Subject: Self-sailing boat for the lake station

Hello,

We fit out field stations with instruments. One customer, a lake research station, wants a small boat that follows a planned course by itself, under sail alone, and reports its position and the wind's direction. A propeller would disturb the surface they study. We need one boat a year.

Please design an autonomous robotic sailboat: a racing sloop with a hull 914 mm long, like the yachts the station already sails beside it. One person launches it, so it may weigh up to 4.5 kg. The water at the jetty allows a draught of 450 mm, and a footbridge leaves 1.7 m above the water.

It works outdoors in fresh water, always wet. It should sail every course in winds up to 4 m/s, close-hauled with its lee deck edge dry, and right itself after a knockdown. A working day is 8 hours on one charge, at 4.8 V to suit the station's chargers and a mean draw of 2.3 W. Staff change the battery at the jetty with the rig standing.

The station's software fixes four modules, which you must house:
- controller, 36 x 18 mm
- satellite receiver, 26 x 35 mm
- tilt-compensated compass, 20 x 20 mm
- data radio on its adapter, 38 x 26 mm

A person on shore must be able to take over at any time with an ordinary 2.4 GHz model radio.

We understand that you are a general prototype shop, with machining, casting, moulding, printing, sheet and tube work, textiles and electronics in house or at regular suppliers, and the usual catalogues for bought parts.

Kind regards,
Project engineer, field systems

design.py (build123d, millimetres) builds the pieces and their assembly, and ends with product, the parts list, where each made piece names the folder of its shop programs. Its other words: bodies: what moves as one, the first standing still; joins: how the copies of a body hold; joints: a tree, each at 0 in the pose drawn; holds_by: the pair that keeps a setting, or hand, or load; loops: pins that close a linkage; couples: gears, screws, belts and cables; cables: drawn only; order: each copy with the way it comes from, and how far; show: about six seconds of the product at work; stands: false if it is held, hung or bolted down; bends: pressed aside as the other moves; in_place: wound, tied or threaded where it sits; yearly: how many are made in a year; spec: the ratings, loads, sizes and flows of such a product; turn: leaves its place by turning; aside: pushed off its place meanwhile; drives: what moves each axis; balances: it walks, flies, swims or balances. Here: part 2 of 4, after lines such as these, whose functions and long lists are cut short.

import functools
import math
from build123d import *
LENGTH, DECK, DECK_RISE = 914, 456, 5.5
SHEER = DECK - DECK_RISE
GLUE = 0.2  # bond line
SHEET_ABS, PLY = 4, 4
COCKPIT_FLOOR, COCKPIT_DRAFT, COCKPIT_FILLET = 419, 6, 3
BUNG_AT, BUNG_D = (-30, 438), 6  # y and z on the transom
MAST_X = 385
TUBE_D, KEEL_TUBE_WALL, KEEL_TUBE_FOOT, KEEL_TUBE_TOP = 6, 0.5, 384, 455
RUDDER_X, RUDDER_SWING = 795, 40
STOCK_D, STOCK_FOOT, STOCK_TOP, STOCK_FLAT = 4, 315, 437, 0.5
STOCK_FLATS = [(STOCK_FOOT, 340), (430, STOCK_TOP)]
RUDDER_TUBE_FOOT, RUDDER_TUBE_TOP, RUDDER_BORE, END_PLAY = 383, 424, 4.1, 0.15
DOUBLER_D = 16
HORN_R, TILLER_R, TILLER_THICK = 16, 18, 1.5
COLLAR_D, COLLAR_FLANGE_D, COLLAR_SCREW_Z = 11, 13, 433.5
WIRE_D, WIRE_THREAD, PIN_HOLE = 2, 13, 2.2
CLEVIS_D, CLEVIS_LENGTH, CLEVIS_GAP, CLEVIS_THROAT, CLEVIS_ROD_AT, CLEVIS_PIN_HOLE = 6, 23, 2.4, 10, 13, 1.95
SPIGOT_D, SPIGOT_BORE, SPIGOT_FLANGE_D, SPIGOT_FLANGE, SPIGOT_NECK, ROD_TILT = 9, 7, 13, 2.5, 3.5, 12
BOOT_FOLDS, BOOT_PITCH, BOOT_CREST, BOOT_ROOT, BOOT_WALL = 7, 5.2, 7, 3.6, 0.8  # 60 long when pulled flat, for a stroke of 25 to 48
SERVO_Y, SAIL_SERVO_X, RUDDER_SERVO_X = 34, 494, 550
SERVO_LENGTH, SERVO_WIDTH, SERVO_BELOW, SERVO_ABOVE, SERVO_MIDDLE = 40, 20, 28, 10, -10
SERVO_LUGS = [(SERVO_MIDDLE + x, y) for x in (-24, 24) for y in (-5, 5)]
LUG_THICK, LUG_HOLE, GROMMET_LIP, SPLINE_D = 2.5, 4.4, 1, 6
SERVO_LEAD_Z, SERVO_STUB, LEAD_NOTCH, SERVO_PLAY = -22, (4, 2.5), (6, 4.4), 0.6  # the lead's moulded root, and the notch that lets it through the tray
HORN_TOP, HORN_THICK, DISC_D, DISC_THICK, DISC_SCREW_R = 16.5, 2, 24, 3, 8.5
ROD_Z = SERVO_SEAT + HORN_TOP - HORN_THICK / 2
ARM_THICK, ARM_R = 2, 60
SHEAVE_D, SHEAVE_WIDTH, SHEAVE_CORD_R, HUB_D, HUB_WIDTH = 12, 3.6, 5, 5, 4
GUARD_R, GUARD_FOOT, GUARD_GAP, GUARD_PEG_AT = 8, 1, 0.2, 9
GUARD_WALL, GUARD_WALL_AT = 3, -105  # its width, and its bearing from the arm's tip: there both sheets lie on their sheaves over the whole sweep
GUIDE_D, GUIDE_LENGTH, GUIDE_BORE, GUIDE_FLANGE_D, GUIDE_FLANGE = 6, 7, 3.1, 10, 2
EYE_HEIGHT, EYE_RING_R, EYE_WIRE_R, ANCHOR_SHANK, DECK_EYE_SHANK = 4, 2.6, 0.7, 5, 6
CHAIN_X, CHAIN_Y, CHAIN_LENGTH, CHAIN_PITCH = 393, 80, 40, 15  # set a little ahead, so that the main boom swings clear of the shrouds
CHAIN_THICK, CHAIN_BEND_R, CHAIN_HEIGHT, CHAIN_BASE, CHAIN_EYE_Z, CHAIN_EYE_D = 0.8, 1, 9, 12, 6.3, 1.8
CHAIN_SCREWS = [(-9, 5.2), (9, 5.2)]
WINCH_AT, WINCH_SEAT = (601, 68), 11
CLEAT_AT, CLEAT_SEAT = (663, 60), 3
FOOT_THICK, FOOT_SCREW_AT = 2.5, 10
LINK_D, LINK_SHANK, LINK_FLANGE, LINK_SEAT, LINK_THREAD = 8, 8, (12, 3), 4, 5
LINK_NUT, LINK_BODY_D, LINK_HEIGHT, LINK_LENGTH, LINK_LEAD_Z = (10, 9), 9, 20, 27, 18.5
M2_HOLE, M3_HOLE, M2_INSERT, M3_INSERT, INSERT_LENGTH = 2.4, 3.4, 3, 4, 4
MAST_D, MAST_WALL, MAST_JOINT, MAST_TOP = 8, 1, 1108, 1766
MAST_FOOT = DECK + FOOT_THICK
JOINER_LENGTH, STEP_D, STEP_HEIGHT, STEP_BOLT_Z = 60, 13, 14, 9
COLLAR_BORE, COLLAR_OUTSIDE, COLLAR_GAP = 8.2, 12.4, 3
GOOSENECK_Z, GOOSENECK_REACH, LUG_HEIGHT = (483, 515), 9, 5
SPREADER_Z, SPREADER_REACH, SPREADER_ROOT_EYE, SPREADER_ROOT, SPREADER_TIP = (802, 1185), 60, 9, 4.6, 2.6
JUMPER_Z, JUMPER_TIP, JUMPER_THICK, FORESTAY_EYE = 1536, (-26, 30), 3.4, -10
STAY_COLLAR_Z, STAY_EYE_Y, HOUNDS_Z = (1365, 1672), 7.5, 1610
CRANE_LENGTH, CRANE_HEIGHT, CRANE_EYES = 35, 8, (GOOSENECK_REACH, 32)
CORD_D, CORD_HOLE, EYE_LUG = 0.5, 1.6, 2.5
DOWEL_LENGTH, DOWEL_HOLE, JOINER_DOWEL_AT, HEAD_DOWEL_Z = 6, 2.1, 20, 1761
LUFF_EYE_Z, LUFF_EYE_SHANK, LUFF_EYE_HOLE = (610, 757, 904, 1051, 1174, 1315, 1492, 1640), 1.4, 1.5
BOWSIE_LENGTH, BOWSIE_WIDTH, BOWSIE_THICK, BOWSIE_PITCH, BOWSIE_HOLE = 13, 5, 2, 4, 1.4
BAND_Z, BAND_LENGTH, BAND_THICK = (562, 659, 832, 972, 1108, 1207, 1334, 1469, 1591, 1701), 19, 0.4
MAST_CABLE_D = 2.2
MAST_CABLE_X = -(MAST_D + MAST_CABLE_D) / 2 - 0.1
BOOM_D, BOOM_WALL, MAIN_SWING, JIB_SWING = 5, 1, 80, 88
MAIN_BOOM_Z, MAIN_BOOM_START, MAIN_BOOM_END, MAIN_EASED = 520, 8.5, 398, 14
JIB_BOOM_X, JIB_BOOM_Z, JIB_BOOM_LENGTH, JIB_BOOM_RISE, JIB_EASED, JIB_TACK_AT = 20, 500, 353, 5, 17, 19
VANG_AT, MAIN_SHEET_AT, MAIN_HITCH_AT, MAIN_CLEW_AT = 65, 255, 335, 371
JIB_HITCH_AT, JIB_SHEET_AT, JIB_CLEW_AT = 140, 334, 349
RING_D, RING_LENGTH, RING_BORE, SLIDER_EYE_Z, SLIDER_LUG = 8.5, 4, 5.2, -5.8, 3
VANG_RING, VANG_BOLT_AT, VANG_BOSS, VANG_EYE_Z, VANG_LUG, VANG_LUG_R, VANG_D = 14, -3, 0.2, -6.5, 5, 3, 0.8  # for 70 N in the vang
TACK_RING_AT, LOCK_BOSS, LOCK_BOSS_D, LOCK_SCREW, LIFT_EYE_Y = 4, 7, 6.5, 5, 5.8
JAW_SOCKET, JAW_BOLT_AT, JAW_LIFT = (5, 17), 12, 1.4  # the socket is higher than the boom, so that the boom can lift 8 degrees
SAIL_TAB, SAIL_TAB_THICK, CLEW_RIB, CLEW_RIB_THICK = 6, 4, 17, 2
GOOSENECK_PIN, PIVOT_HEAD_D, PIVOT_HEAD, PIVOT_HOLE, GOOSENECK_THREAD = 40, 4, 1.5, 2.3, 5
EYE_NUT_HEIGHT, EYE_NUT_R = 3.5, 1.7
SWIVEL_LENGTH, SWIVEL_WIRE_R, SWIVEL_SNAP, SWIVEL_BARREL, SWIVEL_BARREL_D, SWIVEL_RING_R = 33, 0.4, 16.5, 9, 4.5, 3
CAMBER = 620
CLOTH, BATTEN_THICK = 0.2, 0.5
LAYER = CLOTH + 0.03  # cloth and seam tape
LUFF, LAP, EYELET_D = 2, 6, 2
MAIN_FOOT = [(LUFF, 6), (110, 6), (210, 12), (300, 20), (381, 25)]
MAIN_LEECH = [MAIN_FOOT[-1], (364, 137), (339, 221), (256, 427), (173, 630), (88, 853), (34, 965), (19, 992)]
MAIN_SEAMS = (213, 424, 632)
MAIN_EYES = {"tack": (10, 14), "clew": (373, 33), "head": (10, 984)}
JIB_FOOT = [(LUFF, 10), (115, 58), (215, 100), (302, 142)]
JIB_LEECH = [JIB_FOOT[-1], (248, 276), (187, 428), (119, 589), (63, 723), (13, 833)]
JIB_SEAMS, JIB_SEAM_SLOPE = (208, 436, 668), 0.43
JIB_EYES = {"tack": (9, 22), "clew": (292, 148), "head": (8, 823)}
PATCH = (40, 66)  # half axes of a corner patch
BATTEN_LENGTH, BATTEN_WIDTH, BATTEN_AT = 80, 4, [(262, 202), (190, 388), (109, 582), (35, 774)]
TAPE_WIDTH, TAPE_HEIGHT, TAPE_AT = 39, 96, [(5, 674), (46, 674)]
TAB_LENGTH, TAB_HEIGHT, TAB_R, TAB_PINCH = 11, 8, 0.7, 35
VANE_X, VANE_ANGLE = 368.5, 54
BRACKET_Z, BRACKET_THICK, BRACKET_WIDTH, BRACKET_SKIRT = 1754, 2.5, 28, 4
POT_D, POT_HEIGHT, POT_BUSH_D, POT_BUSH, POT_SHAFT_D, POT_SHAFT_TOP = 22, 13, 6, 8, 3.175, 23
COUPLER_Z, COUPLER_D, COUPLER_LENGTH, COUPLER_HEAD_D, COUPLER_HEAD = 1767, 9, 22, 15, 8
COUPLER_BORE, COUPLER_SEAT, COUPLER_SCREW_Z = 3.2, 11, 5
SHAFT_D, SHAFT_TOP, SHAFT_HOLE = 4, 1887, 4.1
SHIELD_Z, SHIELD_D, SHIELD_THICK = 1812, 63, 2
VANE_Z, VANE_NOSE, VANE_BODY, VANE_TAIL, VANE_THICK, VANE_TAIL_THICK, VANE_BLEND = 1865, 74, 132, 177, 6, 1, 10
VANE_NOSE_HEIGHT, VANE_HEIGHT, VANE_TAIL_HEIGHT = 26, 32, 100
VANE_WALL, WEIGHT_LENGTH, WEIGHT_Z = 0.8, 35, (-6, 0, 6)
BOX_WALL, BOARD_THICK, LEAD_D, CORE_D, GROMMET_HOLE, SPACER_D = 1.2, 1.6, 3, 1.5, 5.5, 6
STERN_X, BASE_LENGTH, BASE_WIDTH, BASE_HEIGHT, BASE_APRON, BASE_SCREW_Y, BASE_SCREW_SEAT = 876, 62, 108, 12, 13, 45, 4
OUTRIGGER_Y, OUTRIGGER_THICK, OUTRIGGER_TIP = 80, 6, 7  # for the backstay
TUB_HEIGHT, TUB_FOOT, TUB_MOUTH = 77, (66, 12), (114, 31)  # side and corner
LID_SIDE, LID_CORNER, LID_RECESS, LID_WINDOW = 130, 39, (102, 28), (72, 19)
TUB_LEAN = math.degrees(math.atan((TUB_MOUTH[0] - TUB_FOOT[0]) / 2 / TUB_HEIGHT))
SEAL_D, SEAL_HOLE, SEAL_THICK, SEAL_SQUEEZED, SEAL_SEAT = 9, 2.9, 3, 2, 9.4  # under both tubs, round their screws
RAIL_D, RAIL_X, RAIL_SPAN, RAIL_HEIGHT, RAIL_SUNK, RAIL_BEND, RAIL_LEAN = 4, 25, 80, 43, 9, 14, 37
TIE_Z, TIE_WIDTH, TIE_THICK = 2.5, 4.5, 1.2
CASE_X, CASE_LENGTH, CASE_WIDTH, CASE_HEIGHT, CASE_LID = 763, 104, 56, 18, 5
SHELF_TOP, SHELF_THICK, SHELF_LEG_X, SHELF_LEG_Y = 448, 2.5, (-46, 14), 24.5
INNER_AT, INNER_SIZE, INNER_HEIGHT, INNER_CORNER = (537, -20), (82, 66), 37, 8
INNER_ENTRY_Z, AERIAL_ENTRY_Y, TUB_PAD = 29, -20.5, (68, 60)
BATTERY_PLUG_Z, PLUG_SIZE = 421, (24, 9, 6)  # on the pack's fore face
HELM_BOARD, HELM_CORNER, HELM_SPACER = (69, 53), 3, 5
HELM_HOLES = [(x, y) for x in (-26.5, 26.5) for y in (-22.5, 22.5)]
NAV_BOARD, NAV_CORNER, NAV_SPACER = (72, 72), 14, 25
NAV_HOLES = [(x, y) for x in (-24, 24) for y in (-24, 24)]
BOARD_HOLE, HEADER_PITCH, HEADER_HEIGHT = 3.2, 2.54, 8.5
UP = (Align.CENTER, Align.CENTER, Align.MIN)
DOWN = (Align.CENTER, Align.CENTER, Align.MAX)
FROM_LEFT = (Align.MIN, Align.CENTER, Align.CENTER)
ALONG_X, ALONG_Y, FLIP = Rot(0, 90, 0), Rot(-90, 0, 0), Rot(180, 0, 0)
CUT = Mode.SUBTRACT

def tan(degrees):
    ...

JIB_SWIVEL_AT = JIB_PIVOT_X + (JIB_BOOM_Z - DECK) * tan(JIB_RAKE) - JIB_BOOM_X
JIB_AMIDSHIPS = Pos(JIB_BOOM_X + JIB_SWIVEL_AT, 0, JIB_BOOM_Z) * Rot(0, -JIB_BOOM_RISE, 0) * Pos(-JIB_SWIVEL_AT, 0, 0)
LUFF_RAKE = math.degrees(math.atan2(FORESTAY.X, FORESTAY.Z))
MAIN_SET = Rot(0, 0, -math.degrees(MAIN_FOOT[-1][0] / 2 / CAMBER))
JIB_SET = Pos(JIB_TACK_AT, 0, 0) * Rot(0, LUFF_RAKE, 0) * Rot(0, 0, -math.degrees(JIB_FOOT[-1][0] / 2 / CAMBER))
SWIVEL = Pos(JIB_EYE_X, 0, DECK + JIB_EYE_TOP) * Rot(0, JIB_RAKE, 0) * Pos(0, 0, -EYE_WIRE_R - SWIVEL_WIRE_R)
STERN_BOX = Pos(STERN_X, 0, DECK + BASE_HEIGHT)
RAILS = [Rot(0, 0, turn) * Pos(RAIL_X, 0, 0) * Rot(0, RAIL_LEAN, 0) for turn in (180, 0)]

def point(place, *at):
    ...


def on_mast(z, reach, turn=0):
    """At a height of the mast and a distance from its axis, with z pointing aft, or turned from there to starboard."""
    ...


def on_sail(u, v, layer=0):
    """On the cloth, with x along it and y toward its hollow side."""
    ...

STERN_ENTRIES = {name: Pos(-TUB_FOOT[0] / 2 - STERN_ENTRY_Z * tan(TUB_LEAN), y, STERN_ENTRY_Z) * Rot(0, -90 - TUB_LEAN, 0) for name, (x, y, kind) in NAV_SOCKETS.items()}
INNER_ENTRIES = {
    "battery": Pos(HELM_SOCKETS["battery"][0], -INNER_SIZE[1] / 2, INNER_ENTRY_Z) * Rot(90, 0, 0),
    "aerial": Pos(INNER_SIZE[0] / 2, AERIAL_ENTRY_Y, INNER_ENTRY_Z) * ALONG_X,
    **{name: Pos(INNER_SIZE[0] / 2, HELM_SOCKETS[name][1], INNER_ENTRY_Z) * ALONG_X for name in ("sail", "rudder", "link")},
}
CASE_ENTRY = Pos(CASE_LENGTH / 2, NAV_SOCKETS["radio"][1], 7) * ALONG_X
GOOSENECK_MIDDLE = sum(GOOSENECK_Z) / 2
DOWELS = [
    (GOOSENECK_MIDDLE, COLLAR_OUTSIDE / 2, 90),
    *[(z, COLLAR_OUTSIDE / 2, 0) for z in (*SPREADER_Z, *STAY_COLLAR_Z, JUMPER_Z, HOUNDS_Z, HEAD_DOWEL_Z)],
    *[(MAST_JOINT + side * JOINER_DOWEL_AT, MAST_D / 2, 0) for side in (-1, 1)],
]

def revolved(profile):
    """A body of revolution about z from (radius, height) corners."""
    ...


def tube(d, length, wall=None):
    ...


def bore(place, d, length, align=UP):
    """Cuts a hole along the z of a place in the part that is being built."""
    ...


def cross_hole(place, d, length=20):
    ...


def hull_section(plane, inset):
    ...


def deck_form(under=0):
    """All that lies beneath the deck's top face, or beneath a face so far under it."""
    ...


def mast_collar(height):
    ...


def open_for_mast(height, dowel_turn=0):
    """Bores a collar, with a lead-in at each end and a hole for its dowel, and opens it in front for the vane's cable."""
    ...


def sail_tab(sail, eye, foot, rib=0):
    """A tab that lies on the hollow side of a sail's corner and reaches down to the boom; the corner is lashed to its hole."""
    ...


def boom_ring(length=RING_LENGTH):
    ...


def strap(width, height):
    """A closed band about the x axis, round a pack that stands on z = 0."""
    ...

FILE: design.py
def make_rudder_stock():
    with BuildPart() as part:
        Cylinder(STOCK_D / 2, STOCK_TOP - STOCK_FOOT, align=UP)
        for low, high in STOCK_FLATS:
            with Locations((STOCK_FLAT - STOCK_D / 2, 0, low - STOCK_FOOT)):
                Box(2, STOCK_D, high - low, align=(Align.MAX, Align.CENTER, Align.MIN), mode=CUT)
    return part.part


def make_rudder_tube():
    return tube(TUBE_D, RUDDER_TUBE_TOP - RUDDER_TUBE_FOOT, (TUBE_D - RUDDER_BORE) / 2)


def make_tube_doubler():
    # Spreads the rudder's side load into the cockpit floor, and seals the tube there
    return washer(TUBE_D + GLUE, DOUBLER_D, SHEET_ABS)


TILLER_FOOT = RUDDER_TUBE_TOP + END_PLAY


def make_tiller_collar():
    seat, top = ROD_Z - TILLER_THICK / 2 - TILLER_FOOT, STOCK_TOP + 0.5 - TILLER_FOOT
    with BuildPart() as part:
        add(revolved([(RUDDER_BORE / 2, 0), (COLLAR_FLANGE_D / 2, 0), (COLLAR_FLANGE_D / 2, seat), (COLLAR_D / 2, seat), (COLLAR_D / 2, top - 0.4), (COLLAR_D / 2 - 0.4, top), (RUDDER_BORE / 2, top)]))
        bore(Pos(0, 0, COLLAR_SCREW_Z - TILLER_FOOT) * ALONG_X, 3, COLLAR_D, DOWN)
    return part.part


def lever(root_r, reach, tip_r):
    """The outline of a lever along x."""
    lean = math.asin((root_r - tip_r) / reach)
    sin, cos = math.sin(lean), math.cos(lean)
    with BuildSketch() as sketch:
        Circle(root_r)
        with Locations((reach, 0)):
            Circle(tip_r)
        Polygon((root_r * sin, -root_r * cos), (reach + tip_r * sin, -tip_r * cos), (reach + tip_r * sin, tip_r * cos), (root_r * sin, root_r * cos), align=None)
    return sketch.sketch


def make_tiller_arm():
    with BuildPart() as part:
        with BuildSketch():
            add(lever(COLLAR_D / 2 + 2, TILLER_R, 3))
            Circle((COLLAR_D + 0.1) / 2, mode=CUT)
            with Locations((TILLER_R, 0)):
                Circle(PIN_HOLE / 2, mode=CUT)
        extrude(amount=TILLER_THICK)
    return part.part


PUSHROD_LENGTH = RUDDER_X - RUDDER_SERVO_X - 2 * CLEVIS_ROD_AT


def make_pushrod():
    return tube(WIRE_D, PUSHROD_LENGTH)


def make_clevis():
    with BuildPart() as part:
        with BuildSketch():
            SlotCenterPoint((CLEVIS_THROAT / 2, 0), (0, 0), CLEVIS_D)
        extrude(amount=CLEVIS_D / 2, both=True)
        with Locations(Pos(CLEVIS_LENGTH, 0, 0) * ALONG_X):
            Cylinder(CLEVIS_D / 2 - 0.2, CLEVIS_LENGTH - CLEVIS_THROAT, align=DOWN)
        with Locations((-CLEVIS_D, 0, 0)):
            Box(CLEVIS_D + CLEVIS_THROAT, 2 * CLEVIS_D, CLEVIS_GAP, align=FROM_LEFT, mode=CUT)
        cross_hole(Pos(), CLEVIS_PIN_HOLE)
        bore(Pos(CLEVIS_THROAT - 1, 0, 0) * ALONG_X, WIRE_D, CLEVIS_LENGTH)
    return part.part


def make_boot_spigot():
    """Along the pushrod, with the cockpit's wall through its origin."""
    wall, r, neck = Rot(0, -COCKPIT_DRAFT, 0), SPIGOT_D / 2, SPIGOT_FLANGE + SPIGOT_NECK
    with BuildPart() as part:
        add(revolved([(0, -2), (SPIGOT_FLANGE_D / 2, -2), (SPIGOT_FLANGE_D / 2, SPIGOT_FLANGE), (r, SPIGOT_FLANGE), (r, neck), (r + 0.3, neck + 0.6), (r - 0.2, neck + 1.5), (0, neck + 1.5)]))
        split(bisect_by=Plane(wall), keep=Keep.TOP)
        with Locations(wall):
            Cylinder(r, 2, align=DOWN)
        cross_hole(Pos(), SPIGOT_BORE)
    return part.part


def make_sail_arm():
    with BuildPart() as part:
        with BuildSketch():
            add(lever(DISC_D / 2 + 1, ARM_R, GUARD_R))
            Circle(3.6, mode=CUT)
            for x, d in ((-DISC_SCREW_R, M2_HOLE), (DISC_SCREW_R, M2_HOLE), (ARM_R - GUARD_PEG_AT, M2_HOLE), (ARM_R, M3_HOLE)):
                with Locations((x, 0)):
                    Circle(d / 2, mode=CUT)
        extrude(amount=ARM_THICK)
    return part.part


def make_sheave_guard():
    # Its wall keeps a slack sheet in the groove, and its peg keeps the wall in place
    with BuildPart() as part:
        with BuildSketch():
            Circle(GUARD_R)
            Circle(SHEAVE_D / 2 + GUARD_GAP, mode=CUT)
            Rectangle(GUARD_R, GUARD_WALL, rotation=GUARD_WALL_AT, align=(Align.MIN, Align.CENTER), mode=Mode.INTERSECT)
        extrude(amount=GUARD_FOOT + 2 * HUB_WIDTH)
        with BuildSketch():
            add(lever(GUARD_R, GUARD_PEG_AT, 2.5), rotation=180)
            Circle(M3_HOLE / 2, mode=CUT)
        extrude(amount=GUARD_FOOT)
        with Locations((-GUARD_PEG_AT, 0, 0)):
            Cylinder(1, ARM_THICK, align=DOWN)
    return part.part


# ======== Deck fittings

def make_sheet_guide():
    r, flange, hole = GUIDE_D / 2, GUIDE_FLANGE_D / 2, GUIDE_BORE / 2
    return revolved([(hole + 0.5, -GUIDE_LENGTH), (r - 0.3, -GUIDE_LENGTH), (r, 0.3 - GUIDE_LENGTH), (r, 0), (flange, 0), (flange, GUIDE_FLANGE), (hole + 0.5, GUIDE_FLANGE), (hole, GUIDE_FLANGE - 0.5), (hole, 0.5 - GUIDE_LENGTH)])


def make_chain_plate():
    inner, outer = CHAIN_BEND_R, CHAIN_BEND_R + CHAIN_THICK
    with BuildPart() as part:
        with BuildSketch(Plane.YZ) as profile:
            Polygon((0, 0), (CHAIN_BASE, 0), (CHAIN_BASE, CHAIN_THICK), (CHAIN_THICK, CHAIN_THICK), (CHAIN_THICK, CHAIN_HEIGHT), (0, CHAIN_HEIGHT), align=None)
            fillet(profile.vertices().sort_by_distance((0, 0, 0))[1], inner)
            fillet(profile.vertices().sort_by_distance((0, 0, 0))[0], outer)
        extrude(amount=CHAIN_LENGTH / 2, both=True)
        corners = part.edges().filter_by(lambda e: abs(e.length - CHAIN_THICK) < 1e-6)
        fillet(corners, 2)
        for at in CHAIN_SCREWS:
            cross_hole(Pos(*at), M2_HOLE)
        for k in (-1, 0, 1):
            cross_hole(Pos(k * CHAIN_PITCH, 0, CHAIN_EYE_Z) * ALONG_Y, CHAIN_EYE_D)
    return part.part


def make_winch():
    with BuildPart() as part:
        with BuildSketch(Plane.XZ):
            with BuildLine():
                Polyline((8.5, WINCH_SEAT - 1), (8.5, WINCH_SEAT + 1), (3, WINCH_SEAT + 1), (3, WINCH_SEAT), (M2_HOLE / 2, WINCH_SEAT), (M2_HOLE / 2, 0), (11.5, 0), (11.5, 2.5))
                ThreePointArc((11.5, 2.5), (7, 6.5), (8.5, WINCH_SEAT - 1))
            make_face()
        revolve(axis=Axis.Z)
    return part.part


def make_cleat():
    with BuildPart() as part:
        with BuildSketch(Plane.XZ) as side:
            Polygon((-5, 0), (5, 0), (4.5, 2.5), (10, 3.8), (10, 5.4), (3.2, 5), (2.6, CLEAT_SEAT), (-2.6, CLEAT_SEAT), (-3.2, 5), (-10, 5.4), (-10, 3.8), (-4.5, 2.5), align=None)
            fillet([v for v in side.vertices() if abs(v.X) > 9], 0.7)
        extrude(amount=2.5, both=True)
        cross_hole(Pos(), M2_HOLE)
    return part.part


def make_bow_fairlead():
    with BuildPart() as part:
        with BuildSketch():
            SlotOverall(10, 7)
        extrude(amount=6)
        fillet(part.edges().group_by(Axis.Z)[-1], 2)
        cross_hole(Pos(0, 0, 3) * ALONG_Y, 3)
    return part.part


def make_mast_step():
    with BuildPart() as part:
        with BuildSketch():
            SlotOverall(2 * FOOT_SCREW_AT + 8, 17)
            with GridLocations(2 * FOOT_SCREW_AT, 0, 2, 1):
                Circle(M2_HOLE / 2, mode=CUT)
        extrude(amount=FOOT_THICK)
        Cylinder(STEP_D / 2, STEP_HEIGHT, align=UP)
        with Locations(Pos(0, 0, STEP_BOLT_Z) * ALONG_Y):
            Cylinder(2.8, STEP_D + 0.6)
        bore(Pos(0, 0, FOOT_THICK), COLLAR_BORE, STEP_HEIGHT)
        chamfer(part.edges().group_by(Axis.Z)[-1], 0.5)
        cross_hole(Pos(0, 0, STEP_BOLT_Z) * ALONG_Y, PIN_HOLE)
    return part.part


# ======== Mast

def mast_holes(foot, top):
    """Holes for the dowels, through one wall, and for the luff eyes, through both, in the tube between two heights: place, diameter, depth."""
    holes = [*[(z, turn, DOWEL_HOLE, MAST_D / 2) for z, _, turn in DOWELS], *[(z, 0, LUFF_EYE_HOLE, MAST_D + 1) for z in LUFF_EYE_Z]]
    return [(on_mast(z - foot, MAST_D / 2, turn), d, depth) for z, turn, d, depth in sorted(holes) if foot < z < top]


def mast_tube(foot, top):
    with BuildPart() as part:
        add(tube(MAST_D, top - foot, MAST_WALL))
        for place, d, depth in mast_holes(foot, top):
            bore(place, d, depth, DOWN)
    return part.part


def make_lower_mast():
    with BuildPart() as part:
        add(mast_tube(MAST_FOOT, MAST_JOINT))
        cross_hole(Pos(0, 0, STEP_BOLT_Z - FOOT_THICK) * ALONG_Y, PIN_HOLE)
    return part.part


def make_upper_mast():
    return mast_tube(MAST_JOINT, MAST_TOP)


JOINER_D = MAST_D - 2 * MAST_WALL - 0.1


def make_mast_joiner():
    with BuildPart() as part:
        add(tube(JOINER_D, JOINER_LENGTH))
        for side in (-1, 1):
            cross_hole(on_mast(JOINER_LENGTH / 2 + side * JOINER_DOWEL_AT, 0), DOWEL_HOLE)
    return part.part


def make_gooseneck_collar():
    pin, height = Pos(GOOSENECK_REACH, 0, 0), GOOSENECK_Z[1] - GOOSENECK_Z[0] + 14
    with BuildPart() as part:
        add(mast_collar(height))
        cross_hole(pin, 6.8, height)
        with BuildSketch(*[Plane.XY.offset(z - GOOSENECK_MIDDLE) for z in GOOSENECK_Z]):
            SlotCenterPoint((GOOSENECK_REACH / 2, 0), (0, 0), 6)
        extrude(amount=LUG_HEIGHT / 2, both=True)
        cross_hole(pin, PIVOT_HOLE, height)
        open_for_mast(height, 90)
    return part.part


def make_spreader():
    with BuildPart() as part:
        with BuildSketch():
            for turn in (90, -90):
                add(lever(5, SPREADER_REACH, 1.9), rotation=turn)
            with Locations(*[(0, s * y) for s in (-1, 1) for y in (SPREADER_ROOT_EYE, SPREADER_REACH)]):
                Circle(CORD_HOLE / 2, mode=CUT)
        extrude(amount=SPREADER_ROOT / 2, both=True)
        with BuildSketch(Plane.YZ):
            end = SPREADER_REACH + 2
            Polygon(*[(s * y, s * z / 2) for s in (1, -1) for y, z in ((end, -SPREADER_TIP), (end, SPREADER_TIP), (0, SPREADER_ROOT))], align=None)
        extrude(amount=10, both=True, mode=Mode.INTERSECT)
        add(mast_collar(10))
        open_for_mast(10)
    return part.part


def front_eye():
    """A lug that bridges the cable and takes a cord ahead of the mast."""
    with BuildSketch() as sketch:
        add(lever(5.5, -FORESTAY_EYE, 2.4), rotation=180)
        with Locations((FORESTAY_EYE, 0)):
            Circle(CORD_HOLE / 2, mode=CUT)
    return sketch.sketch


def make_jumper_strut():
    x, y = JUMPER_TIP
    with BuildPart() as part:
        add(mast_collar(8))
        with BuildSketch():
            for s in (-1, 1):
                add(lever(3.6, math.hypot(x, y), 1.9), rotation=math.degrees(math.atan2(s * y, x)))
                add(lever(3.5, SPREADER_ROOT_EYE, 2.2), rotation=s * 90)
            add(front_eye())
            with Locations((x, y), (x, -y), (0, SPREADER_ROOT_EYE), (0, -SPREADER_ROOT_EYE)):
                Circle(CORD_HOLE / 2, mode=CUT)
        extrude(amount=JUMPER_THICK / 2, both=True)
        open_for_mast(8)
    return part.part


def make_hounds_collar():
    with BuildPart() as part:
        add(mast_collar(7))
        extrude(front_eye(), amount=EYE_LUG / 2, both=True)
        open_for_mast(7)
    return part.part


def make_stay_collar():
    with BuildPart() as part:
        add(mast_collar(5))
        with BuildSketch():
            SlotCenterToCenter(2 * STAY_EYE_Y, 4, rotation=90)
            with GridLocations(0, 2 * STAY_EYE_Y, 1, 2):
                Circle(CORD_HOLE / 2, mode=CUT)
        extrude(amount=EYE_LUG / 2, both=True)
        open_for_mast(5)
    return part.part


def make_masthead_crane():
    with BuildPart() as part:
        with BuildSketch(Plane.XZ):
            Polygon((0, 0), (CRANE_LENGTH, 3), (CRANE_LENGTH, CRANE_HEIGHT), (0, CRANE_HEIGHT), align=None)
        extrude(amount=2, both=True)
        Cylinder(MAST_D / 2 + 0.8, CRANE_HEIGHT, align=UP)
        Cylinder(MAST_D / 2 - MAST_WALL - GLUE / 2, 14, align=DOWN)
        chamfer(part.edges().group_by(Axis.Z)[0], 0.5)
        for x in CRANE_EYES:
            cross_hole(Pos(x, 0, 0), CORD_HOLE)
        cross_hole(on_mast(HEAD_DOWEL_Z - MAST_TOP, 0), DOWEL_HOLE)
    return part.part


def make_bowsie():
    # The line zigzags through two holes, goes round its eye and comes back to a knot in the third; the load cocks the plate and locks it
    with BuildPart() as part:
        with BuildSketch(Plane.XZ):
            RectangleRounded(BOWSIE_WIDTH, BOWSIE_LENGTH, 2)
            with GridLocations(0, BOWSIE_PITCH, 1, 3):
                Circle(BOWSIE_HOLE / 2, mode=CUT)
        extrude(amount=BOWSIE_THICK / 2, both=True)
    return part.part


# ======== Booms

BOOM_BOLTS = (JAW_BOLT_AT, VANG_AT + VANG_BOLT_AT)


def make_main_boom():
    with BuildPart() as part:
        add(tube(BOOM_D, MAIN_BOOM_END - MAIN_BOOM_START, BOOM_WALL))
        for at in BOOM_BOLTS:
            cross_hole(Pos(0, 0, at - MAIN_BOOM_START) * ALONG_Y, PIN_HOLE)
    return part.part


def make_jib_boom():
    return tube(BOOM_D, JIB_BOOM_LENGTH, BOOM_WALL)


JAW_LOW, JAW_HIGH = (z - MAIN_BOOM_Z + s * (LUG_HEIGHT / 2 + END_PLAY) for z, s in zip(GOOSENECK_Z, (1, -1)))
VANG_EYE = (7, 0, JAW_LOW + 3.5)

def make_boom_jaw():
    start, end = JAW_SOCKET
    with BuildPart() as part:
        with Locations((0, 0, JAW_LOW)):
            Cylinder(3, JAW_HIGH - JAW_LOW, align=UP)
        with BuildSketch(Plane.XZ):
            Polygon((0, JAW_LOW), (10, JAW_LOW), (10, JAW_HIGH - 5), (end - 1, -3), (start, -3), (start, JAW_HIGH), (0, JAW_HIGH), align=None)
        extrude(amount=VANG_LUG / 2, both=True)
        with BuildSketch(Plane.YZ.offset(start)):
            SlotCenterToCenter(JAW_LIFT, RING_D, rotation=90)
        extrude(amount=end - start)
        add(sail_tab(MAIN_SET, MAIN_EYES["tack"], (JAW_BOLT_AT, 0, 4)))
        with BuildSketch(Plane.YZ.offset(MAIN_BOOM_START - 1)):
            SlotCenterToCenter(JAW_LIFT, RING_BORE, rotation=90)
        extrude(amount=end, mode=CUT)
        cross_hole(Pos(JAW_BOLT_AT, 0, 0) * ALONG_Y, PIN_HOLE)
        bore(Pos(0, 0, JAW_LOW), PIVOT_HOLE, JAW_HIGH - JAW_LOW)
        cross_hole(Pos(VANG_EYE) * ALONG_Y, CORD_HOLE)
    return part.part


def make_boom_slider():
    with BuildPart() as part:
        boom_ring()
        with BuildSketch(Plane.XZ):
            SlotCenterPoint((0, SLIDER_EYE_Z / 2), (0, 0), RING_LENGTH - 0.2)
            with Locations((0, SLIDER_EYE_Z)):
                Circle(CORD_HOLE / 2, mode=CUT)
        extrude(amount=SLIDER_LUG / 2, both=True)
        cross_hole(ALONG_X, RING_BORE)
    return part.part


def make_vang_fitting():
    # A bolt through the boom takes the vang's pull along it
    with BuildPart() as part:
        boom_ring(VANG_RING)
        with BuildSketch(Plane.XZ):
            with Locations((0, VANG_EYE_Z)):
                add(lever(VANG_LUG_R, -VANG_EYE_Z - BOOM_D / 2, VANG_RING / 2 - 2), rotation=90)
            Rectangle(VANG_RING, RING_D, align=(Align.CENTER, Align.MIN), mode=CUT)
        extrude(amount=VANG_LUG / 2, both=True)
        with Locations(Pos(VANG_BOLT_AT, 0, 0) * ALONG_Y):
            Cylinder(2.8, RING_D + 2 * VANG_BOSS)
        cross_hole(ALONG_X, RING_BORE)
        cross_hole(Pos(VANG_BOLT_AT, 0, 0) * ALONG_Y, PIN_HOLE)
        cross_hole(Pos(0, 0, VANG_EYE_Z) * ALONG_Y, CORD_HOLE)
    return part.part


def lock_boss(x=0):
    """Under a slider, for the insert and set screw that hold it where the sail's foot is trimmed."""
    with Locations((x, 0, 0)):
        Cylinder(LOCK_BOSS_D / 2, LOCK_BOSS, align=DOWN)
    bore(Pos(x, 0, 0), M2_INSERT, LOCK_BOSS, DOWN)


def corner_slider(sail, eye, at, length, rib=0):
    with BuildPart() as part:
        boom_ring(length)
        add(sail_tab(Pos(-at, 0, 0) * sail, eye, (0, 0, 2.5), rib))
        lock_boss()
        cross_hole(ALONG_X, RING_BORE, 40)
    return part.part


def make_main_clew_slider():
    return corner_slider(MAIN_SET, MAIN_EYES["clew"], MAIN_CLEW_AT, 11, CLEW_RIB)


def make_jib_tack_slider():
    """With the foot of the forestay at its origin."""
    eye = (-SLIDER_EYE_Z * tan(LUFF_RAKE), -SLIDER_EYE_Z)
    with BuildPart() as part:
        with Locations((TACK_RING_AT, 0, 0)):
            boom_ring(13)
        add(sail_tab(Pos(-JIB_TACK_AT, 0, 0) * JIB_SET, JIB_EYES["tack"], (9, 0, 2.5)))
        with BuildSketch(Plane.XZ):
            SlotCenterPoint((eye[0] / 2, eye[1] / 2), (0, 0), 3.8)
            with Locations(eye):
                Circle(CORD_HOLE / 2, mode=CUT)
        extrude(amount=1, both=True)
        lock_boss(TACK_RING_AT)
        cross_hole(ALONG_X, RING_BORE, 40)
    return part.part


def make_jib_clew_slider():
    with BuildPart() as part:
        add(corner_slider(JIB_SET, JIB_EYES["clew"], JIB_CLEW_AT, 7))
        # An eye for the topping lift
        with BuildSketch():
            with Locations((0, LIFT_EYE_Y)):
                SlotCenterPoint((0, -0.6), (0, 0), 4)
                Circle(CORD_HOLE / 2, mode=CUT)
        extrude(amount=EYE_LUG / 2, both=True)
    return part.part


def make_jib_swivel():
    # The ring of the snap swivel hangs in its lug
    x, _, z = point(Pos(-JIB_SWIVEL_AT, 0, 0) * JIB_AMIDSHIPS.inverse() * SWIVEL, 0, 0, SWIVEL_LENGTH + 0.15)
    with BuildPart() as part:
        boom_ring(10)
        with BuildSketch(Plane.XZ):
            SlotCenterPoint((x / 2, z / 2), (0, 0), 6)
            with Locations((x, z)):
                Circle(EYELET_D / 2, mode=CUT)
        extrude(amount=SLIDER_LUG / 2, both=True)
        cross_hole(ALONG_X, RING_BORE)
    return part.part


def make_boom_cap():
    with BuildPart() as part:
        Cylinder(BOOM_D / 2 + 0.5, 2.5, align=UP)
        fillet(part.edges().group_by(Axis.Z)[-1], 1.2)
        Cylinder(BOOM_D / 2 - BOOM_WALL - GLUE / 2, 7, align=DOWN)
        chamfer(part.edges().group_by(Axis.Z)[0], 0.4)
    return part.part


def make_gooseneck_pin():
    with BuildPart() as part:
        Cylinder(PIVOT_HEAD_D / 2, PIVOT_HEAD, align=UP)
        Cylinder(WIRE_D / 2, GOOSENECK_PIN, align=DOWN)
    return part.part


# ======== Sails

SAILS = {"main": (MAIN_FOOT, MAIN_LEECH, MAIN_SEAMS, 0, MAIN_EYES), "jib": (JIB_FOOT, JIB_LEECH, JIB_SEAMS, JIB_SEAM_SLOPE, JIB_EYES)}


def sail_outline(sail):
    foot, leech, _, _, eyes = SAILS[sail]
    with BuildSketch() as sketch:
        with BuildLine():
            Spline(*foot)
            Spline(*leech)
            Polyline(leech[-1], (LUFF, leech[-1][1]), foot[0])
        make_face()
        with Locations(*eyes.values()):
            Circle(EYELET_D / 2, mode=CUT)
    return sketch.sketch


def panel_pattern(sail, k):
    """The k-th panel from the foot, with its laps, and its layer: the panels lie to port and starboard in turn."""
    _, leech, seams, slope, _ = SAILS[sail]
    edges, wide = (-200, *seams, leech[-1][1] + 20), leech[0][0] + 20
    low, high = edges[k] - LAP / 2, edges[k + 1] + LAP / 2
    with BuildSketch() as sketch:
        add(sail_outline(sail))
        Polygon((0, low), (wide, low + slope * wide), (wide, high + slope * wide), (0, high), align=None, mode=Mode.INTERSECT)
    return sketch.face(), k % 2


def patch_pattern(sail, corner):
    foot, leech, *_ = SAILS[sail]
    with BuildSketch() as sketch:
        add(sail_outline(sail))
        with Locations({"tack": foot[0], "clew": foot[-1], "head": leech[-1]}[corner]):
            Ellipse(*PATCH, rotation=LUFF_RAKE * (sail == "jib" and corner == "clew"), mode=Mode.INTERSECT)
    return sketch.face(), 0 if corner == "head" else -1


def strip_pattern(width, height):
    with BuildSketch() as sketch:
        RectangleRounded(width, height, 1.5, align=(Align.MIN, Align.MIN))
    return sketch.face(), 0


def cambered(pattern, layer, thick=CLOTH):
    """A flat pattern laid round the sail's camber."""
    radius = CAMBER - layer * LAYER
    neutral, middle = radius - thick / 2, pattern.bounding_box().center().X
    view = Plane(Pos(0, CAMBER, 0) * Rot(0, 0, math.degrees(middle / neutral)) * Rot(90, 0, 0))
    with BuildPart() as part:
        with BuildSketch(view):
            with BuildLine():
                for edge in pattern.outer_wire().edges():
                    points = [(neutral * math.sin((p.X - middle) / neutral), p.Y) for p in edge.positions([k / 12 for k in range(13)])]
                    straight = any(max(v) - min(v) < 1e-6 for v in zip(*points))
                    Line(points[0], points[-1]) if straight else Spline(*points)
            make_face()
        extrude(amount=CAMBER + 5, dir=view.z_dir)
        with BuildSketch(Plane.XY.offset(-10)):
            with Locations((0, CAMBER)):
                Circle(radius)
                Circle(radius - thick, mode=CUT)
        extrude(amount=MAST_TOP, mode=Mode.INTERSECT)
        for eyelet in pattern.inner_wires():
            u, v, _ = eyelet.bounding_box().center()
            cross_hole(on_sail(u * CAMBER / neutral, v) * ALONG_Y, EYELET_D, 4)
    return part.part


def make_main_foot_panel():
    return cambered(*panel_pattern("main", 0))


def make_main_lower_panel():
    return cambered(*panel_pattern("main", 1))


def make_main_upper_panel():
    return cambered(*panel_pattern("main", 2))


def make_main_head_panel():
    return cambered(*panel_pattern("main", 3))


def make_jib_foot_panel():
    return cambered(*panel_pattern("jib", 0))


def make_jib_lower_panel():
    return cambered(*panel_pattern("jib", 1))


def make_jib_upper_panel():
    return cambered(*panel_pattern("jib", 2))


def make_jib_head_panel():
    return cambered(*panel_pattern("jib", 3))


def make_main_tack_patch():
    return cambered(*patch_pattern("main", "tack"))


def make_main_clew_patch():
    return cambered(*patch_pattern("main", "clew"))


def make_main_head_patch():
    return cambered(*patch_pattern("main", "head"))


def make_jib_tack_patch():
    return cambered(*patch_pattern("jib", "tack"))


def make_jib_clew_patch():
    return cambered(*patch_pattern("jib", "clew"))


def make_jib_head_patch():
    return cambered(*patch_pattern("jib", "head"))


def make_repair_patch():
    return cambered(*strip_pattern(TAPE_WIDTH, TAPE_HEIGHT))


def make_batten():
    return cambered(*strip_pattern(BATTEN_LENGTH, BATTEN_WIDTH), BATTEN_THICK)


def luff_tab_path():
    """The middle of the tape: along one face of the sail, out and round the stay, and pinched back onto the other face."""
    r, pinch = TAB_R + CLOTH / 2, math.radians(TAB_PINCH)
    slope = (2 * r * math.cos(pinch) - r - LAYER) / math.sin(pinch)
    with BuildLine():
        leg = Line((TAB_LENGTH, CLOTH / 2), (2 * r * math.sin(pinch) + slope * math.cos(pinch), CLOTH / 2))
        toe = JernArc(leg @ 1, leg % 1, r, TAB_PINCH)
        out = Line(toe @ 1, toe @ 1 + (toe % 1) * slope)
        loop = JernArc(out @ 1, out % 1, r, -180 - 2 * TAB_PINCH)
        down = Line(loop @ 1, loop @ 1 + (loop % 1) * slope)
        heel = JernArc(down @ 1, down % 1, r, TAB_PINCH)
        back = Line(heel @ 1, (TAB_LENGTH, (heel @ 1).Y))
    return leg, toe, out, loop, down, heel, back


def make_luff_tab():
    with BuildPart() as part:
        with BuildSketch():
            trace([run.edge() for run in luff_tab_path()], CLOTH)
        extrude(amount=TAB_HEIGHT / 2, both=True)
    return part.part


def panel_at(sail, v):
    """Which panel lies at that height of the luff."""
    return sum(v > seam for seam in SAILS[sail][2])


# ======== Wind vane

def make_sensor_bracket():
    reach = VANE_X - MAST_X
    with BuildPart() as part:
        with BuildSketch(Plane.XY.offset(-BRACKET_SKIRT)):
            add(lever(BRACKET_WIDTH / 2, -reach, COLLAR_OUTSIDE / 2 + 0.4).moved(Pos(reach, 0)))
        extrude(amount=BRACKET_SKIRT + BRACKET_THICK)
        bore(Pos(reach, 0, 0), POT_D + 0.6, BRACKET_SKIRT, DOWN)
        Cylinder(COLLAR_OUTSIDE / 2, MAST_TOP - BRACKET_Z - 0.5, align=UP)
        cross_hole(Pos(), COLLAR_BORE, 40)
        with Locations(Pos(0, 0, -BRACKET_SKIRT) * FLIP):
            Cone(COLLAR_BORE / 2, COLLAR_BORE / 2 + 0.4, 0.4, align=DOWN, mode=CUT)
        bore(on_mast(HEAD_DOWEL_Z - BRACKET_Z, 0), DOWEL_HOLE, COLLAR_OUTSIDE)
        cross_hole(Pos(reach, 0, 0), POT_BUSH_D + 0.4)
    return part.part


def make_vane_coupler():
    r, head, low, high = COUPLER_D / 2, COUPLER_HEAD_D / 2, COUPLER_BORE / 2, SHAFT_HOLE / 2
    neck = COUPLER_LENGTH - COUPLER_HEAD
    with BuildPart() as part:
        add(revolved([(low, 0), (r - 0.4, 0), (r, 0.4), (r, neck), (head, neck), (head, COUPLER_LENGTH), (high, COUPLER_LENGTH), (high, COUPLER_SEAT), (low, COUPLER_SEAT)]))
        bore(Pos(0, 0, COUPLER_SCREW_Z) * ALONG_X, 3, COUPLER_D, DOWN)
    return part.part


SHAFT_LENGTH = SHAFT_TOP - COUPLER_Z - COUPLER_SEAT


def make_vane_shaft():
    return tube(SHAFT_D, SHAFT_LENGTH)


def make_spray_shield():
    with BuildPart() as part:
        with BuildSketch():
            Circle(SHIELD_D / 2)
            Circle(SHAFT_HOLE / 2, mode=CUT)
        extrude(amount=SHIELD_THICK)
    return part.part


def make_wind_vane():
    nose, body, tail = VANE_NOSE_HEIGHT / 2, VANE_HEIGHT / 2, VANE_TAIL_HEIGHT / 2
    with BuildPart() as part:
        with BuildSketch(Plane.XZ):
            Polygon((-VANE_NOSE, -nose), (0, -body), (VANE_BODY, -nose), (VANE_BODY, nose), (0, body), (-VANE_NOSE, nose), align=None)
        extrude(amount=VANE_THICK / 2, both=True)
        fillet(part.edges().filter_by(Axis.Y).group_by(Axis.X)[0], 4)
        # The body runs out into the thin tail
        blend = VANE_BODY - VANE_BLEND
        with BuildSketch():
            for s in (-1, 1):
                Polygon(*[(x, s * y / 2) for x, y in ((blend, VANE_THICK), (VANE_BODY, VANE_TAIL_THICK), (VANE_BODY, VANE_THICK))][::s], align=None)
        extrude(amount=body, both=True, mode=CUT)
        # Hollow behind the shaft and weighted in the nose, so that it balances
        with BuildSketch(Plane.XZ):
            Polygon((6, -body - 1), (blend - 0.5, -body - 1), (blend - 0.5, nose - 0.8), (6, body - 1.1), align=None)
        extrude(amount=VANE_THICK / 2 - VANE_WALL, both=True, mode=CUT)
        for z in WEIGHT_Z:
            bore(Pos(-VANE_NOSE, 0, z) * ALONG_X, 4 + GLUE, WEIGHT_LENGTH)
        with BuildSketch(Plane.XZ) as fin:
            Polygon((VANE_BODY, -nose), (VANE_TAIL, -tail - 2), (VANE_TAIL, tail + 2), (VANE_BODY, nose), align=None)
            fillet(fin.vertices().group_by(Axis.X)[-1], 1.5)
        extrude(amount=VANE_TAIL_THICK / 2, both=True)
        cross_hole(Pos(), SHAFT_D + GLUE, 2 * VANE_HEIGHT)
    return part.part


# ======== Mounts of the boxes, and the boards

def make_stern_base():
    """A saddle that reaches down to both gunwales, with its top at z = 0."""
    here, side, gunwale = STERN_BOX.inverse(), BASE_WIDTH / 2, SHEER - DECK - BASE_HEIGHT
    outline, deck = Pos(-STERN_X, 0, 0) * hull_section(Plane.XY.offset(SHEER), 0), here * deck_form(-GLUE)
    with BuildPart() as part:
        with BuildSketch(Plane.YZ):
            Polygon((-side, -4), (-side - BASE_APRON, gunwale + 3), (-side - BASE_APRON, gunwale), (side + BASE_APRON, gunwale), (side + BASE_APRON, gunwale + 3), (side, -4), align=None)
        extrude(amount=BASE_LENGTH / 2, both=True)
        extrude(outline, amount=gunwale, dir=(0, 0, 1), mode=Mode.INTERSECT)
        add(deck, mode=CUT)
        with BuildSketch():
            Rectangle(BASE_LENGTH, BASE_WIDTH)
        extrude(amount=-BASE_HEIGHT)
        # An outrigger to starboard carries the backstay clear of the box
        eye = (OUTRIGGER_Y, -OUTRIGGER_TIP / 2)
        with BuildSketch(Plane.YZ.offset(BASE_LENGTH / 2)):
            Polygon((side - 1, 0), (side - 1, -BASE_HEIGHT), (OUTRIGGER_Y, -OUTRIGGER_TIP), (OUTRIGGER_Y, 0), align=None)
            with Locations(eye):
                Circle(OUTRIGGER_TIP / 2)
                Circle(EYELET_D / 2, mode=CUT)
        extrude(amount=-OUTRIGGER_THICK)
        with BuildSketch(Plane.XY.offset(-BASE_HEIGHT)):
            RectangleRounded(BASE_LENGTH - 6, 38, 4)
            RectangleRounded(36, 72, 4)
        extrude(amount=BASE_HEIGHT - 2, mode=CUT)
        for side in (-1, 1):
            bore(Pos(0, side * BASE_SCREW_Y, 0), M3_HOLE, BASE_HEIGHT, DOWN)
            bore(Pos(0, side * BASE_SCREW_Y, 0), 6.5, BASE_HEIGHT - BASE_SCREW_SEAT, DOWN)
            for rail in RAILS:
                bore(rail * Pos(0, side * RAIL_SPAN / 2, -RAIL_SUNK), RAIL_D + GLUE, 2 * RAIL_SUNK)
        for at in NAV_HOLES:
            bore(Pos(*at), 2.3, BASE_HEIGHT - 1, DOWN)
            bore(Pos(*at), SEAL_SEAT, SEAL_SQUEEZED, DOWN)
    return part.part


def make_tub_seal():
    return washer(SEAL_HOLE, SEAL_D, SEAL_THICK)


def make_tub_pad():
    # The inner tub is screwed down hard on it, with a seal in each hole
    with BuildPart() as part:
        with BuildSketch():
            RectangleRounded(*TUB_PAD, 6)
            with Locations(*HELM_HOLES):
                Circle(SEAL_SEAT / 2, mode=CUT)
        extrude(amount=SEAL_SQUEEZED)
    return part.part


def make_stern_rail():
    y = RAIL_SPAN / 2
    with BuildPart() as part:
        with BuildLine() as path:
            FilletPolyline((0, -y, -RAIL_SUNK), (0, -y, RAIL_HEIGHT), (0, y, RAIL_HEIGHT), (0, y, -RAIL_SUNK), radius=RAIL_BEND)
        with BuildSketch(Plane((0, -y, -RAIL_SUNK))):
            Circle(RAIL_D / 2)
        sweep(path=path.line)
    return part.part


def make_case_shelf():
    with BuildPart() as part:
        with BuildSketch():
            RectangleRounded(CASE_LENGTH, CASE_WIDTH, 3)
            # The after window gives a key and pliers their way to the tiller
            for x, length in ((-28, 34), (22, 48)):
                with Locations((x, 0)):
                    RectangleRounded(length, 42, 5, mode=CUT)
        extrude(amount=-SHELF_THICK)
        with BuildSketch():
            with Locations(*[(x, side * SHELF_LEG_Y) for x in SHELF_LEG_X for side in (-1, 1)]):
                RectangleRounded(10, 5, 1)
        extrude(amount=COCKPIT_FLOOR - SHELF_TOP)
    return part.part


def board(size, corner, holes):
    with BuildPart() as part:
        with BuildSketch():
            RectangleRounded(*size, corner)
            with Locations(*holes):
                Circle(BOARD_HOLE / 2, mode=CUT)
        extrude(amount=BOARD_THICK)
    return part.part


def make_helm_board():
    return board(HELM_BOARD, HELM_CORNER, HELM_HOLES)


def make_navigation_board():
    return board(NAV_BOARD, NAV_CORNER, NAV_HOLES)


# ======== Bought units

def servo_case():
    with BuildPart() as part:
        with BuildSketch(Plane.XY.offset(-SERVO_BELOW)):
            with Locations((SERVO_MIDDLE, 0)):
                RectangleRounded(SERVO_LENGTH, SERVO_WIDTH, 1.5)
        extrude(amount=SERVO_BELOW + SERVO_ABOVE)
        chamfer(part.edges().group_by(Axis.Z)[-1], 1)
        with BuildSketch():
            with Locations((SERVO_MIDDLE, 0)):
                RectangleRounded(SERVO_LENGTH + 15, SERVO_WIDTH - 1, 2)
            with Locations(*SERVO_LUGS):
                Circle(LUG_HOLE / 2, mode=CUT)
        extrude(amount=LUG_THICK)
        Cylinder(6.5, SERVO_ABOVE + 2, align=UP)
        with Locations(Pos(SERVO_MIDDLE + SERVO_LENGTH / 2, 0, SERVO_LEAD_Z) * ALONG_X):
            Cylinder(SERVO_STUB[0] / 2, SERVO_STUB[1], align=UP)
        bore(Pos(0, 0, 4), SPLINE_D + 0.06, SERVO_ABOVE)
    return part.part


def servo_spline():
    with Locations((0, 0, 4.05)):
        Cylinder(SPLINE_D / 2, HORN_TOP - 2.5, align=UP)


def make_sail_servo():
    return servo_case()


def make_rudder_servo():
    return servo_case()


def make_sail_servo_disc():
    with BuildPart() as part:
        servo_spline()
        with Locations((0, 0, HORN_TOP)):
            Cylinder(DISC_D / 2, DISC_THICK, align=DOWN)
        for x in (-DISC_SCREW_R, DISC_SCREW_R):
            cross_hole(Pos(x, 0, HORN_TOP), 2, 2 * DISC_THICK)
    return part.part


def make_rudder_servo_horn():
    with BuildPart() as part:
        servo_spline()
        with BuildSketch(Plane.XY.offset(HORN_TOP)):
            add(lever(5, HORN_R, 3))
            with Locations((HORN_R, 0)):
                Circle((WIRE_D + 0.1) / 2, mode=CUT)
        extrude(amount=-HORN_THICK)
    return part.part


def grommet(hole, neck_d, neck, lip_d, lip):
    """In a wall that reaches from z = 0 down."""
    return revolved([(hole / 2, lip), (lip_d / 2, lip), (lip_d / 2, 0), (neck_d / 2, 0), (neck_d / 2, -neck), (lip_d / 2, -neck), (lip_d / 2, -neck - lip), (hole / 2, -neck - lip)])


def make_servo_grommet():
    # Its brass eyelet, on which the screw is drawn tight, is drawn as part of it
    return grommet(2.3, LUG_HOLE, LUG_THICK, 6.4, GROMMET_LIP)


def make_cable_grommet():
    return grommet(LEAD_D, GROMMET_HOLE, BOX_WALL, 7.5, 1.2)


def make_drain_bung():
    return revolved([(0, -6), (BUNG_D / 2 - 0.3, -6), (0.55 * BUNG_D, -3), (0.55 * BUNG_D, 0), (4.5, 0), (4.5, 2.5), (0, 2.5)])


def make_pushrod_boot():
    """From its cuff, which is stretched over the spigot's neck, to the end that grips the rod."""
    folds = [(BOOT_CREST if k % 2 else BOOT_ROOT, SPIGOT_NECK + k * BOOT_PITCH / 2) for k in range(1, 2 * BOOT_FOLDS)]
    cuff, grip, end = 0.48 * SPIGOT_D, 0.46 * WIRE_D, SPIGOT_NECK + BOOT_FOLDS * BOOT_PITCH
    outside = [(cuff + 1, 0), (cuff + 1, SPIGOT_NECK), *folds, (grip + 1, end), (grip + 1, end + 3)]
    return revolved([*outside, (grip, end + 3), (grip, end), *[(r - BOOT_WALL, z) for r, z in reversed(folds)], (cuff, SPIGOT_NECK), (cuff, 0)])


def make_sheave():
    r, hole, side = SHEAVE_D / 2, HUB_D / 2 + 0.03, SHEAVE_WIDTH / 2
    return revolved([(hole, -side), (r, -side), (r, 0.4 - side), (SHEAVE_CORD_R - 0.4, 0), (r, side - 0.4), (r, side), (hole, side)])


def make_sheave_hub():
    with BuildPart() as part:
        Cylinder(HUB_D / 2, HUB_WIDTH)
        cross_hole(Pos(), 3.05)
    return part.part


def make_snap_swivel():
    """The snap and the barrel, with the wire at the snap's foot through the origin; the snap is drawn as a closed loop"""
    with BuildPart() as part:
        with BuildLine(Plane.XZ) as loop:
            bow = ThreePointArc((-1.6, 1.6), (0, 0), (1.6, 1.6))
            Line((-1.6, SWIVEL_SNAP + 1), bow @ 0)
            Line(bow @ 1, (1.6, SWIVEL_SNAP + 1))
        with BuildSketch(Plane(loop.wire() @ 0, z_dir=loop.wire() % 0)):
            Circle(SWIVEL_WIRE_R)
        sweep(path=loop.wire())
        with Locations((0, 0, SWIVEL_SNAP)):
            Cylinder(SWIVEL_BARREL_D / 2, SWIVEL_BARREL, align=UP)
        bore(Pos(0, 0, SWIVEL_SNAP + SWIVEL_BARREL), 1.55, 4, DOWN)
        bore(Pos(0, 0, SWIVEL_SNAP + SWIVEL_BARREL - 4), 3.1, 2, DOWN)
    return part.part


def make_swivel_ring():
    low = SWIVEL_SNAP + SWIVEL_BARREL - 5.95
    with BuildPart() as part:
        with Locations((0, 0, SWIVEL_LENGTH - SWIVEL_RING_R)):
            Torus(SWIVEL_RING_R, SWIVEL_WIRE_R, rotation=(0, 90, 0))
        with Locations((0, 0, low)):
            Cylinder(1.5, 1.92, align=UP)
            Cylinder(0.75, SWIVEL_LENGTH - 2 * SWIVEL_RING_R + 0.6 - low, align=UP)
    return part.part


def make_eye_nut():
    with BuildPart() as part:
        Cylinder(2.2, EYE_NUT_HEIGHT, align=UP)
        with Locations((0, 0, EYE_NUT_HEIGHT + 1)):
            Torus(EYE_NUT_R, 0.5, rotation=(0, 90, 0))
        bore(Pos(), 2, EYE_NUT_HEIGHT - 0.2)
    return part.part


def make_luff_eye():
    """With its eye round the z axis; its two legs are drawn as one"""
    with BuildPart() as part:
        add(washer(1.4, 3, 1).moved(Pos(0, 0, -0.5)))
        with Locations(Pos(-1, 0, 0) * ALONG_X):
            Cylinder(LUFF_EYE_SHANK / 2, GOOSENECK_REACH + MAST_D / 2 - 1, align=DOWN)
    return part.part


def eye_bolt(shank):
    with BuildPart() as part:
        Cylinder(1, shank, align=DOWN)
        Cylinder(2.3, 1.3, align=UP)
        with Locations((0, 0, EYE_HEIGHT)):
            Torus(EYE_RING_R, EYE_WIRE_R, rotation=(0, 90, 0))
    return part.part


def make_potentiometer():
    with BuildPart() as part:
        Cylinder(POT_D / 2, POT_HEIGHT, align=DOWN)
        Cylinder(POT_BUSH_D / 2, POT_BUSH, align=UP)
        with Locations((-POT_D / 2, 0, -POT_HEIGHT / 2)):
            Box(5, 10, 4)
        bore(Pos(0, 0, -6), POT_SHAFT_D + 0.05, 20)
    return part.part


def make_potentiometer_shaft():
    with BuildPart() as part:
        with Locations((0, 0, POT_SHAFT_TOP)):
            Cylinder(POT_SHAFT_D / 2, POT_SHAFT_TOP + 5.95, align=DOWN)
    return part.part


def make_main_switch():
    """With the panel's inner face at z = 0."""
    with BuildPart() as part:
        Box(13, 8, 10, align=DOWN)
        Cylinder(3, 7, align=UP)
        Cylinder(1.4, 15, align=UP)
        with GridLocations(5, 0, 2, 1):
            Box(0.8, 2, 14, align=DOWN)
    return part.part


def make_switch_boot():
    with BuildPart() as part:
        with BuildSketch():
            RegularPolygon(5.5, 6, major_radius=False)
        extrude(amount=4)
        add(revolved([(0, 4), (4.8, 4), (4.5, 7), (2.8, 9), (2.8, 15), (1.8, 16.5), (0, 16.5)]))
        bore(Pos(), 6, 6.5)
        bore(Pos(), 3.2, 14.5)
    return part.part


def in_line_plug():
    # Both halves of a connector, mated and drawn as one
    with BuildPart() as part:
        Box(*PLUG_SIZE, align=UP)
        chamfer(part.edges().filter_by(Axis.X).group_by(Axis.Z)[-1], 1.5)
    return part.part


def make_deck_socket():
    with BuildPart() as part:
        with BuildSketch():
            RegularPolygon(LINK_FLANGE[0] / 2, 6, major_radius=False)
        extrude(amount=LINK_FLANGE[1])
        with Locations((0, 0, -LINK_SHANK)):
            Cylinder(LINK_D / 2, LINK_SHANK + LINK_SEAT + LINK_THREAD, align=UP)
    return part.part


def make_link_plug():
    """The coupling nut, the moulded elbow over it, and the sleeve that leads aft."""
    r, (nut_d, nut_height) = LINK_BODY_D / 2, LINK_NUT
    with BuildPart() as part:
        with Locations((0, 0, LINK_SEAT)):
            Cylinder(r, LINK_HEIGHT, align=UP)
            fillet(part.edges().group_by(Axis.Z)[-1], 2)
            Cylinder(nut_d / 2, nut_height, align=UP)
        with Locations(Pos(0, 0, LINK_LEAD_Z) * ALONG_X):
            Cone(r - 0.5, LEAD_D / 2 + 1, LINK_LENGTH - nut_d / 2, align=UP)
        bore(Pos(0, 0, LINK_SEAT), LINK_D, LINK_THREAD)
    return part.part


def make_cable_band():
    with BuildPart() as part:
        with BuildSketch():
            add(lever(MAST_D / 2 + BAND_THICK, -MAST_CABLE_X, MAST_CABLE_D / 2 + 0.1 + BAND_THICK), rotation=180)
            add(lever(MAST_D / 2, -MAST_CABLE_X, MAST_CABLE_D / 2 + 0.1), rotation=180, mode=CUT)
        extrude(amount=BAND_LENGTH / 2, both=True)
    return part.part


def square(z, side, corner):
    with BuildSketch(Plane.XY.offset(z)) as sketch:
        RectangleRounded(side, side, corner)
    return sketch.sketch


def make_stern_tub():
    (foot, foot_corner), (mouth, corner) = TUB_FOOT, TUB_MOUTH
    wall = BOX_WALL / math.cos(math.radians(TUB_LEAN))
    floor = wall - BOX_WALL * tan(TUB_LEAN)
    with BuildPart() as part:
        loft([square(0, *TUB_FOOT), square(TUB_HEIGHT, *TUB_MOUTH)])
        extrude(square(TUB_HEIGHT, mouth + 10, corner + 5), amount=-2)
        loft([square(BOX_WALL, foot - 2 * floor, foot_corner - floor), square(TUB_HEIGHT, mouth - 2 * wall, corner - wall)], mode=CUT)
        for at in NAV_HOLES:
            cross_hole(Pos(*at), 3, 4)
        for entry in STERN_ENTRIES.values():
            cross_hole(entry, GROMMET_HOLE, 6)
    return part.part


def make_stern_lid():
    """With the tub's rim at z = 0."""
    (side, corner), (mouth, mouth_corner) = LID_RECESS, TUB_MOUTH
    with BuildPart() as part:
        extrude(square(-6, LID_SIDE, LID_CORNER), amount=11)
        fillet(part.edges().group_by(Axis.Z)[-1], 3.5)
        with BuildSketch(Plane.XY.offset(-6)):
            RectangleRounded(mouth + 10, mouth + 10, mouth_corner + 5)
            RectangleRounded(side + 3, side + 3, corner + 1.5, mode=CUT)
        extrude(amount=6, mode=CUT)
        extrude(square(-6, side + 3, corner + 1.5), amount=2.5, mode=CUT)
        loft([square(-1, side - 4, corner - 2), square(5, side, corner)], mode=CUT)
        extrude(square(-6, *LID_WINDOW), amount=11, mode=CUT)
    return part.part


def make_stern_lid_window():
    with BuildPart() as part:
        extrude(square(-3.5, *LID_WINDOW), amount=BOX_WALL)
    return part.part


def make_box_tie():
    # Two ties, joined end to end round the tub's foot and the rails
    length, width = TUB_FOOT[0] + 2 * (TIE_Z + TIE_WIDTH) * tan(TUB_LEAN) + 0.1, RAIL_SPAN + RAIL_D + 0.05
    with BuildPart() as part:
        with BuildSketch():
            RectangleRounded(length + 2 * TIE_THICK, width + 2 * TIE_THICK, 2 + TIE_THICK)
            RectangleRounded(length, width, 2, mode=CUT)
            with Locations((length / 2 - 2, -width / 2 - TIE_THICK / 2)):
                Rectangle(30, TIE_THICK, align=(Align.MIN, Align.CENTER))
            with Locations((2 - length / 2, -width / 2 - TIE_THICK / 2)):
                Rectangle(22, TIE_THICK, align=(Align.MAX, Align.CENTER))
        extrude(amount=TIE_WIDTH)
        with Locations(*[(s * (length / 2 + 5), -width / 2 - TIE_THICK / 2, TIE_WIDTH / 2) for s in (-1, 1)]):
            Box(8, 5.5, 7.5)
    return part.part


def open_box(length, width, height, corner):
    with BuildPart() as part:
        with BuildSketch():
            RectangleRounded(length, width, corner)
        extrude(amount=height)
        with BuildSketch(Plane.XY.offset(BOX_WALL)):
            RectangleRounded(length - 2 * BOX_WALL, width - 2 * BOX_WALL, corner - BOX_WALL)
        extrude(amount=height, mode=CUT)
    return part.part

def make_inner_tub():
    with BuildPart() as part:
        add(open_box(*INNER_SIZE, INNER_HEIGHT, INNER_CORNER))
        for at in HELM_HOLES:
            cross_hole(Pos(*at), 3, 4)
        for entry in INNER_ENTRIES.values():
            cross_hole(entry, GROMMET_HOLE, 6)
    return part.part


def make_inner_lid():
    return open_box(*[v + 2 * BOX_WALL for v in INNER_SIZE], 4.5, INNER_CORNER + BOX_WALL)


def make_phone_case():
    with BuildPart() as part:
        add(open_box(CASE_LENGTH, CASE_WIDTH, CASE_HEIGHT - CASE_LID, 6))
        cross_hole(CASE_ENTRY, GROMMET_HOLE, 6)
    return part.part


def make_phone_case_lid():
    return open_box(CASE_LENGTH, CASE_WIDTH, CASE_LID, 6)


def make_case_strap():
    return strap(CASE_WIDTH, CASE_HEIGHT + SHELF_THICK)
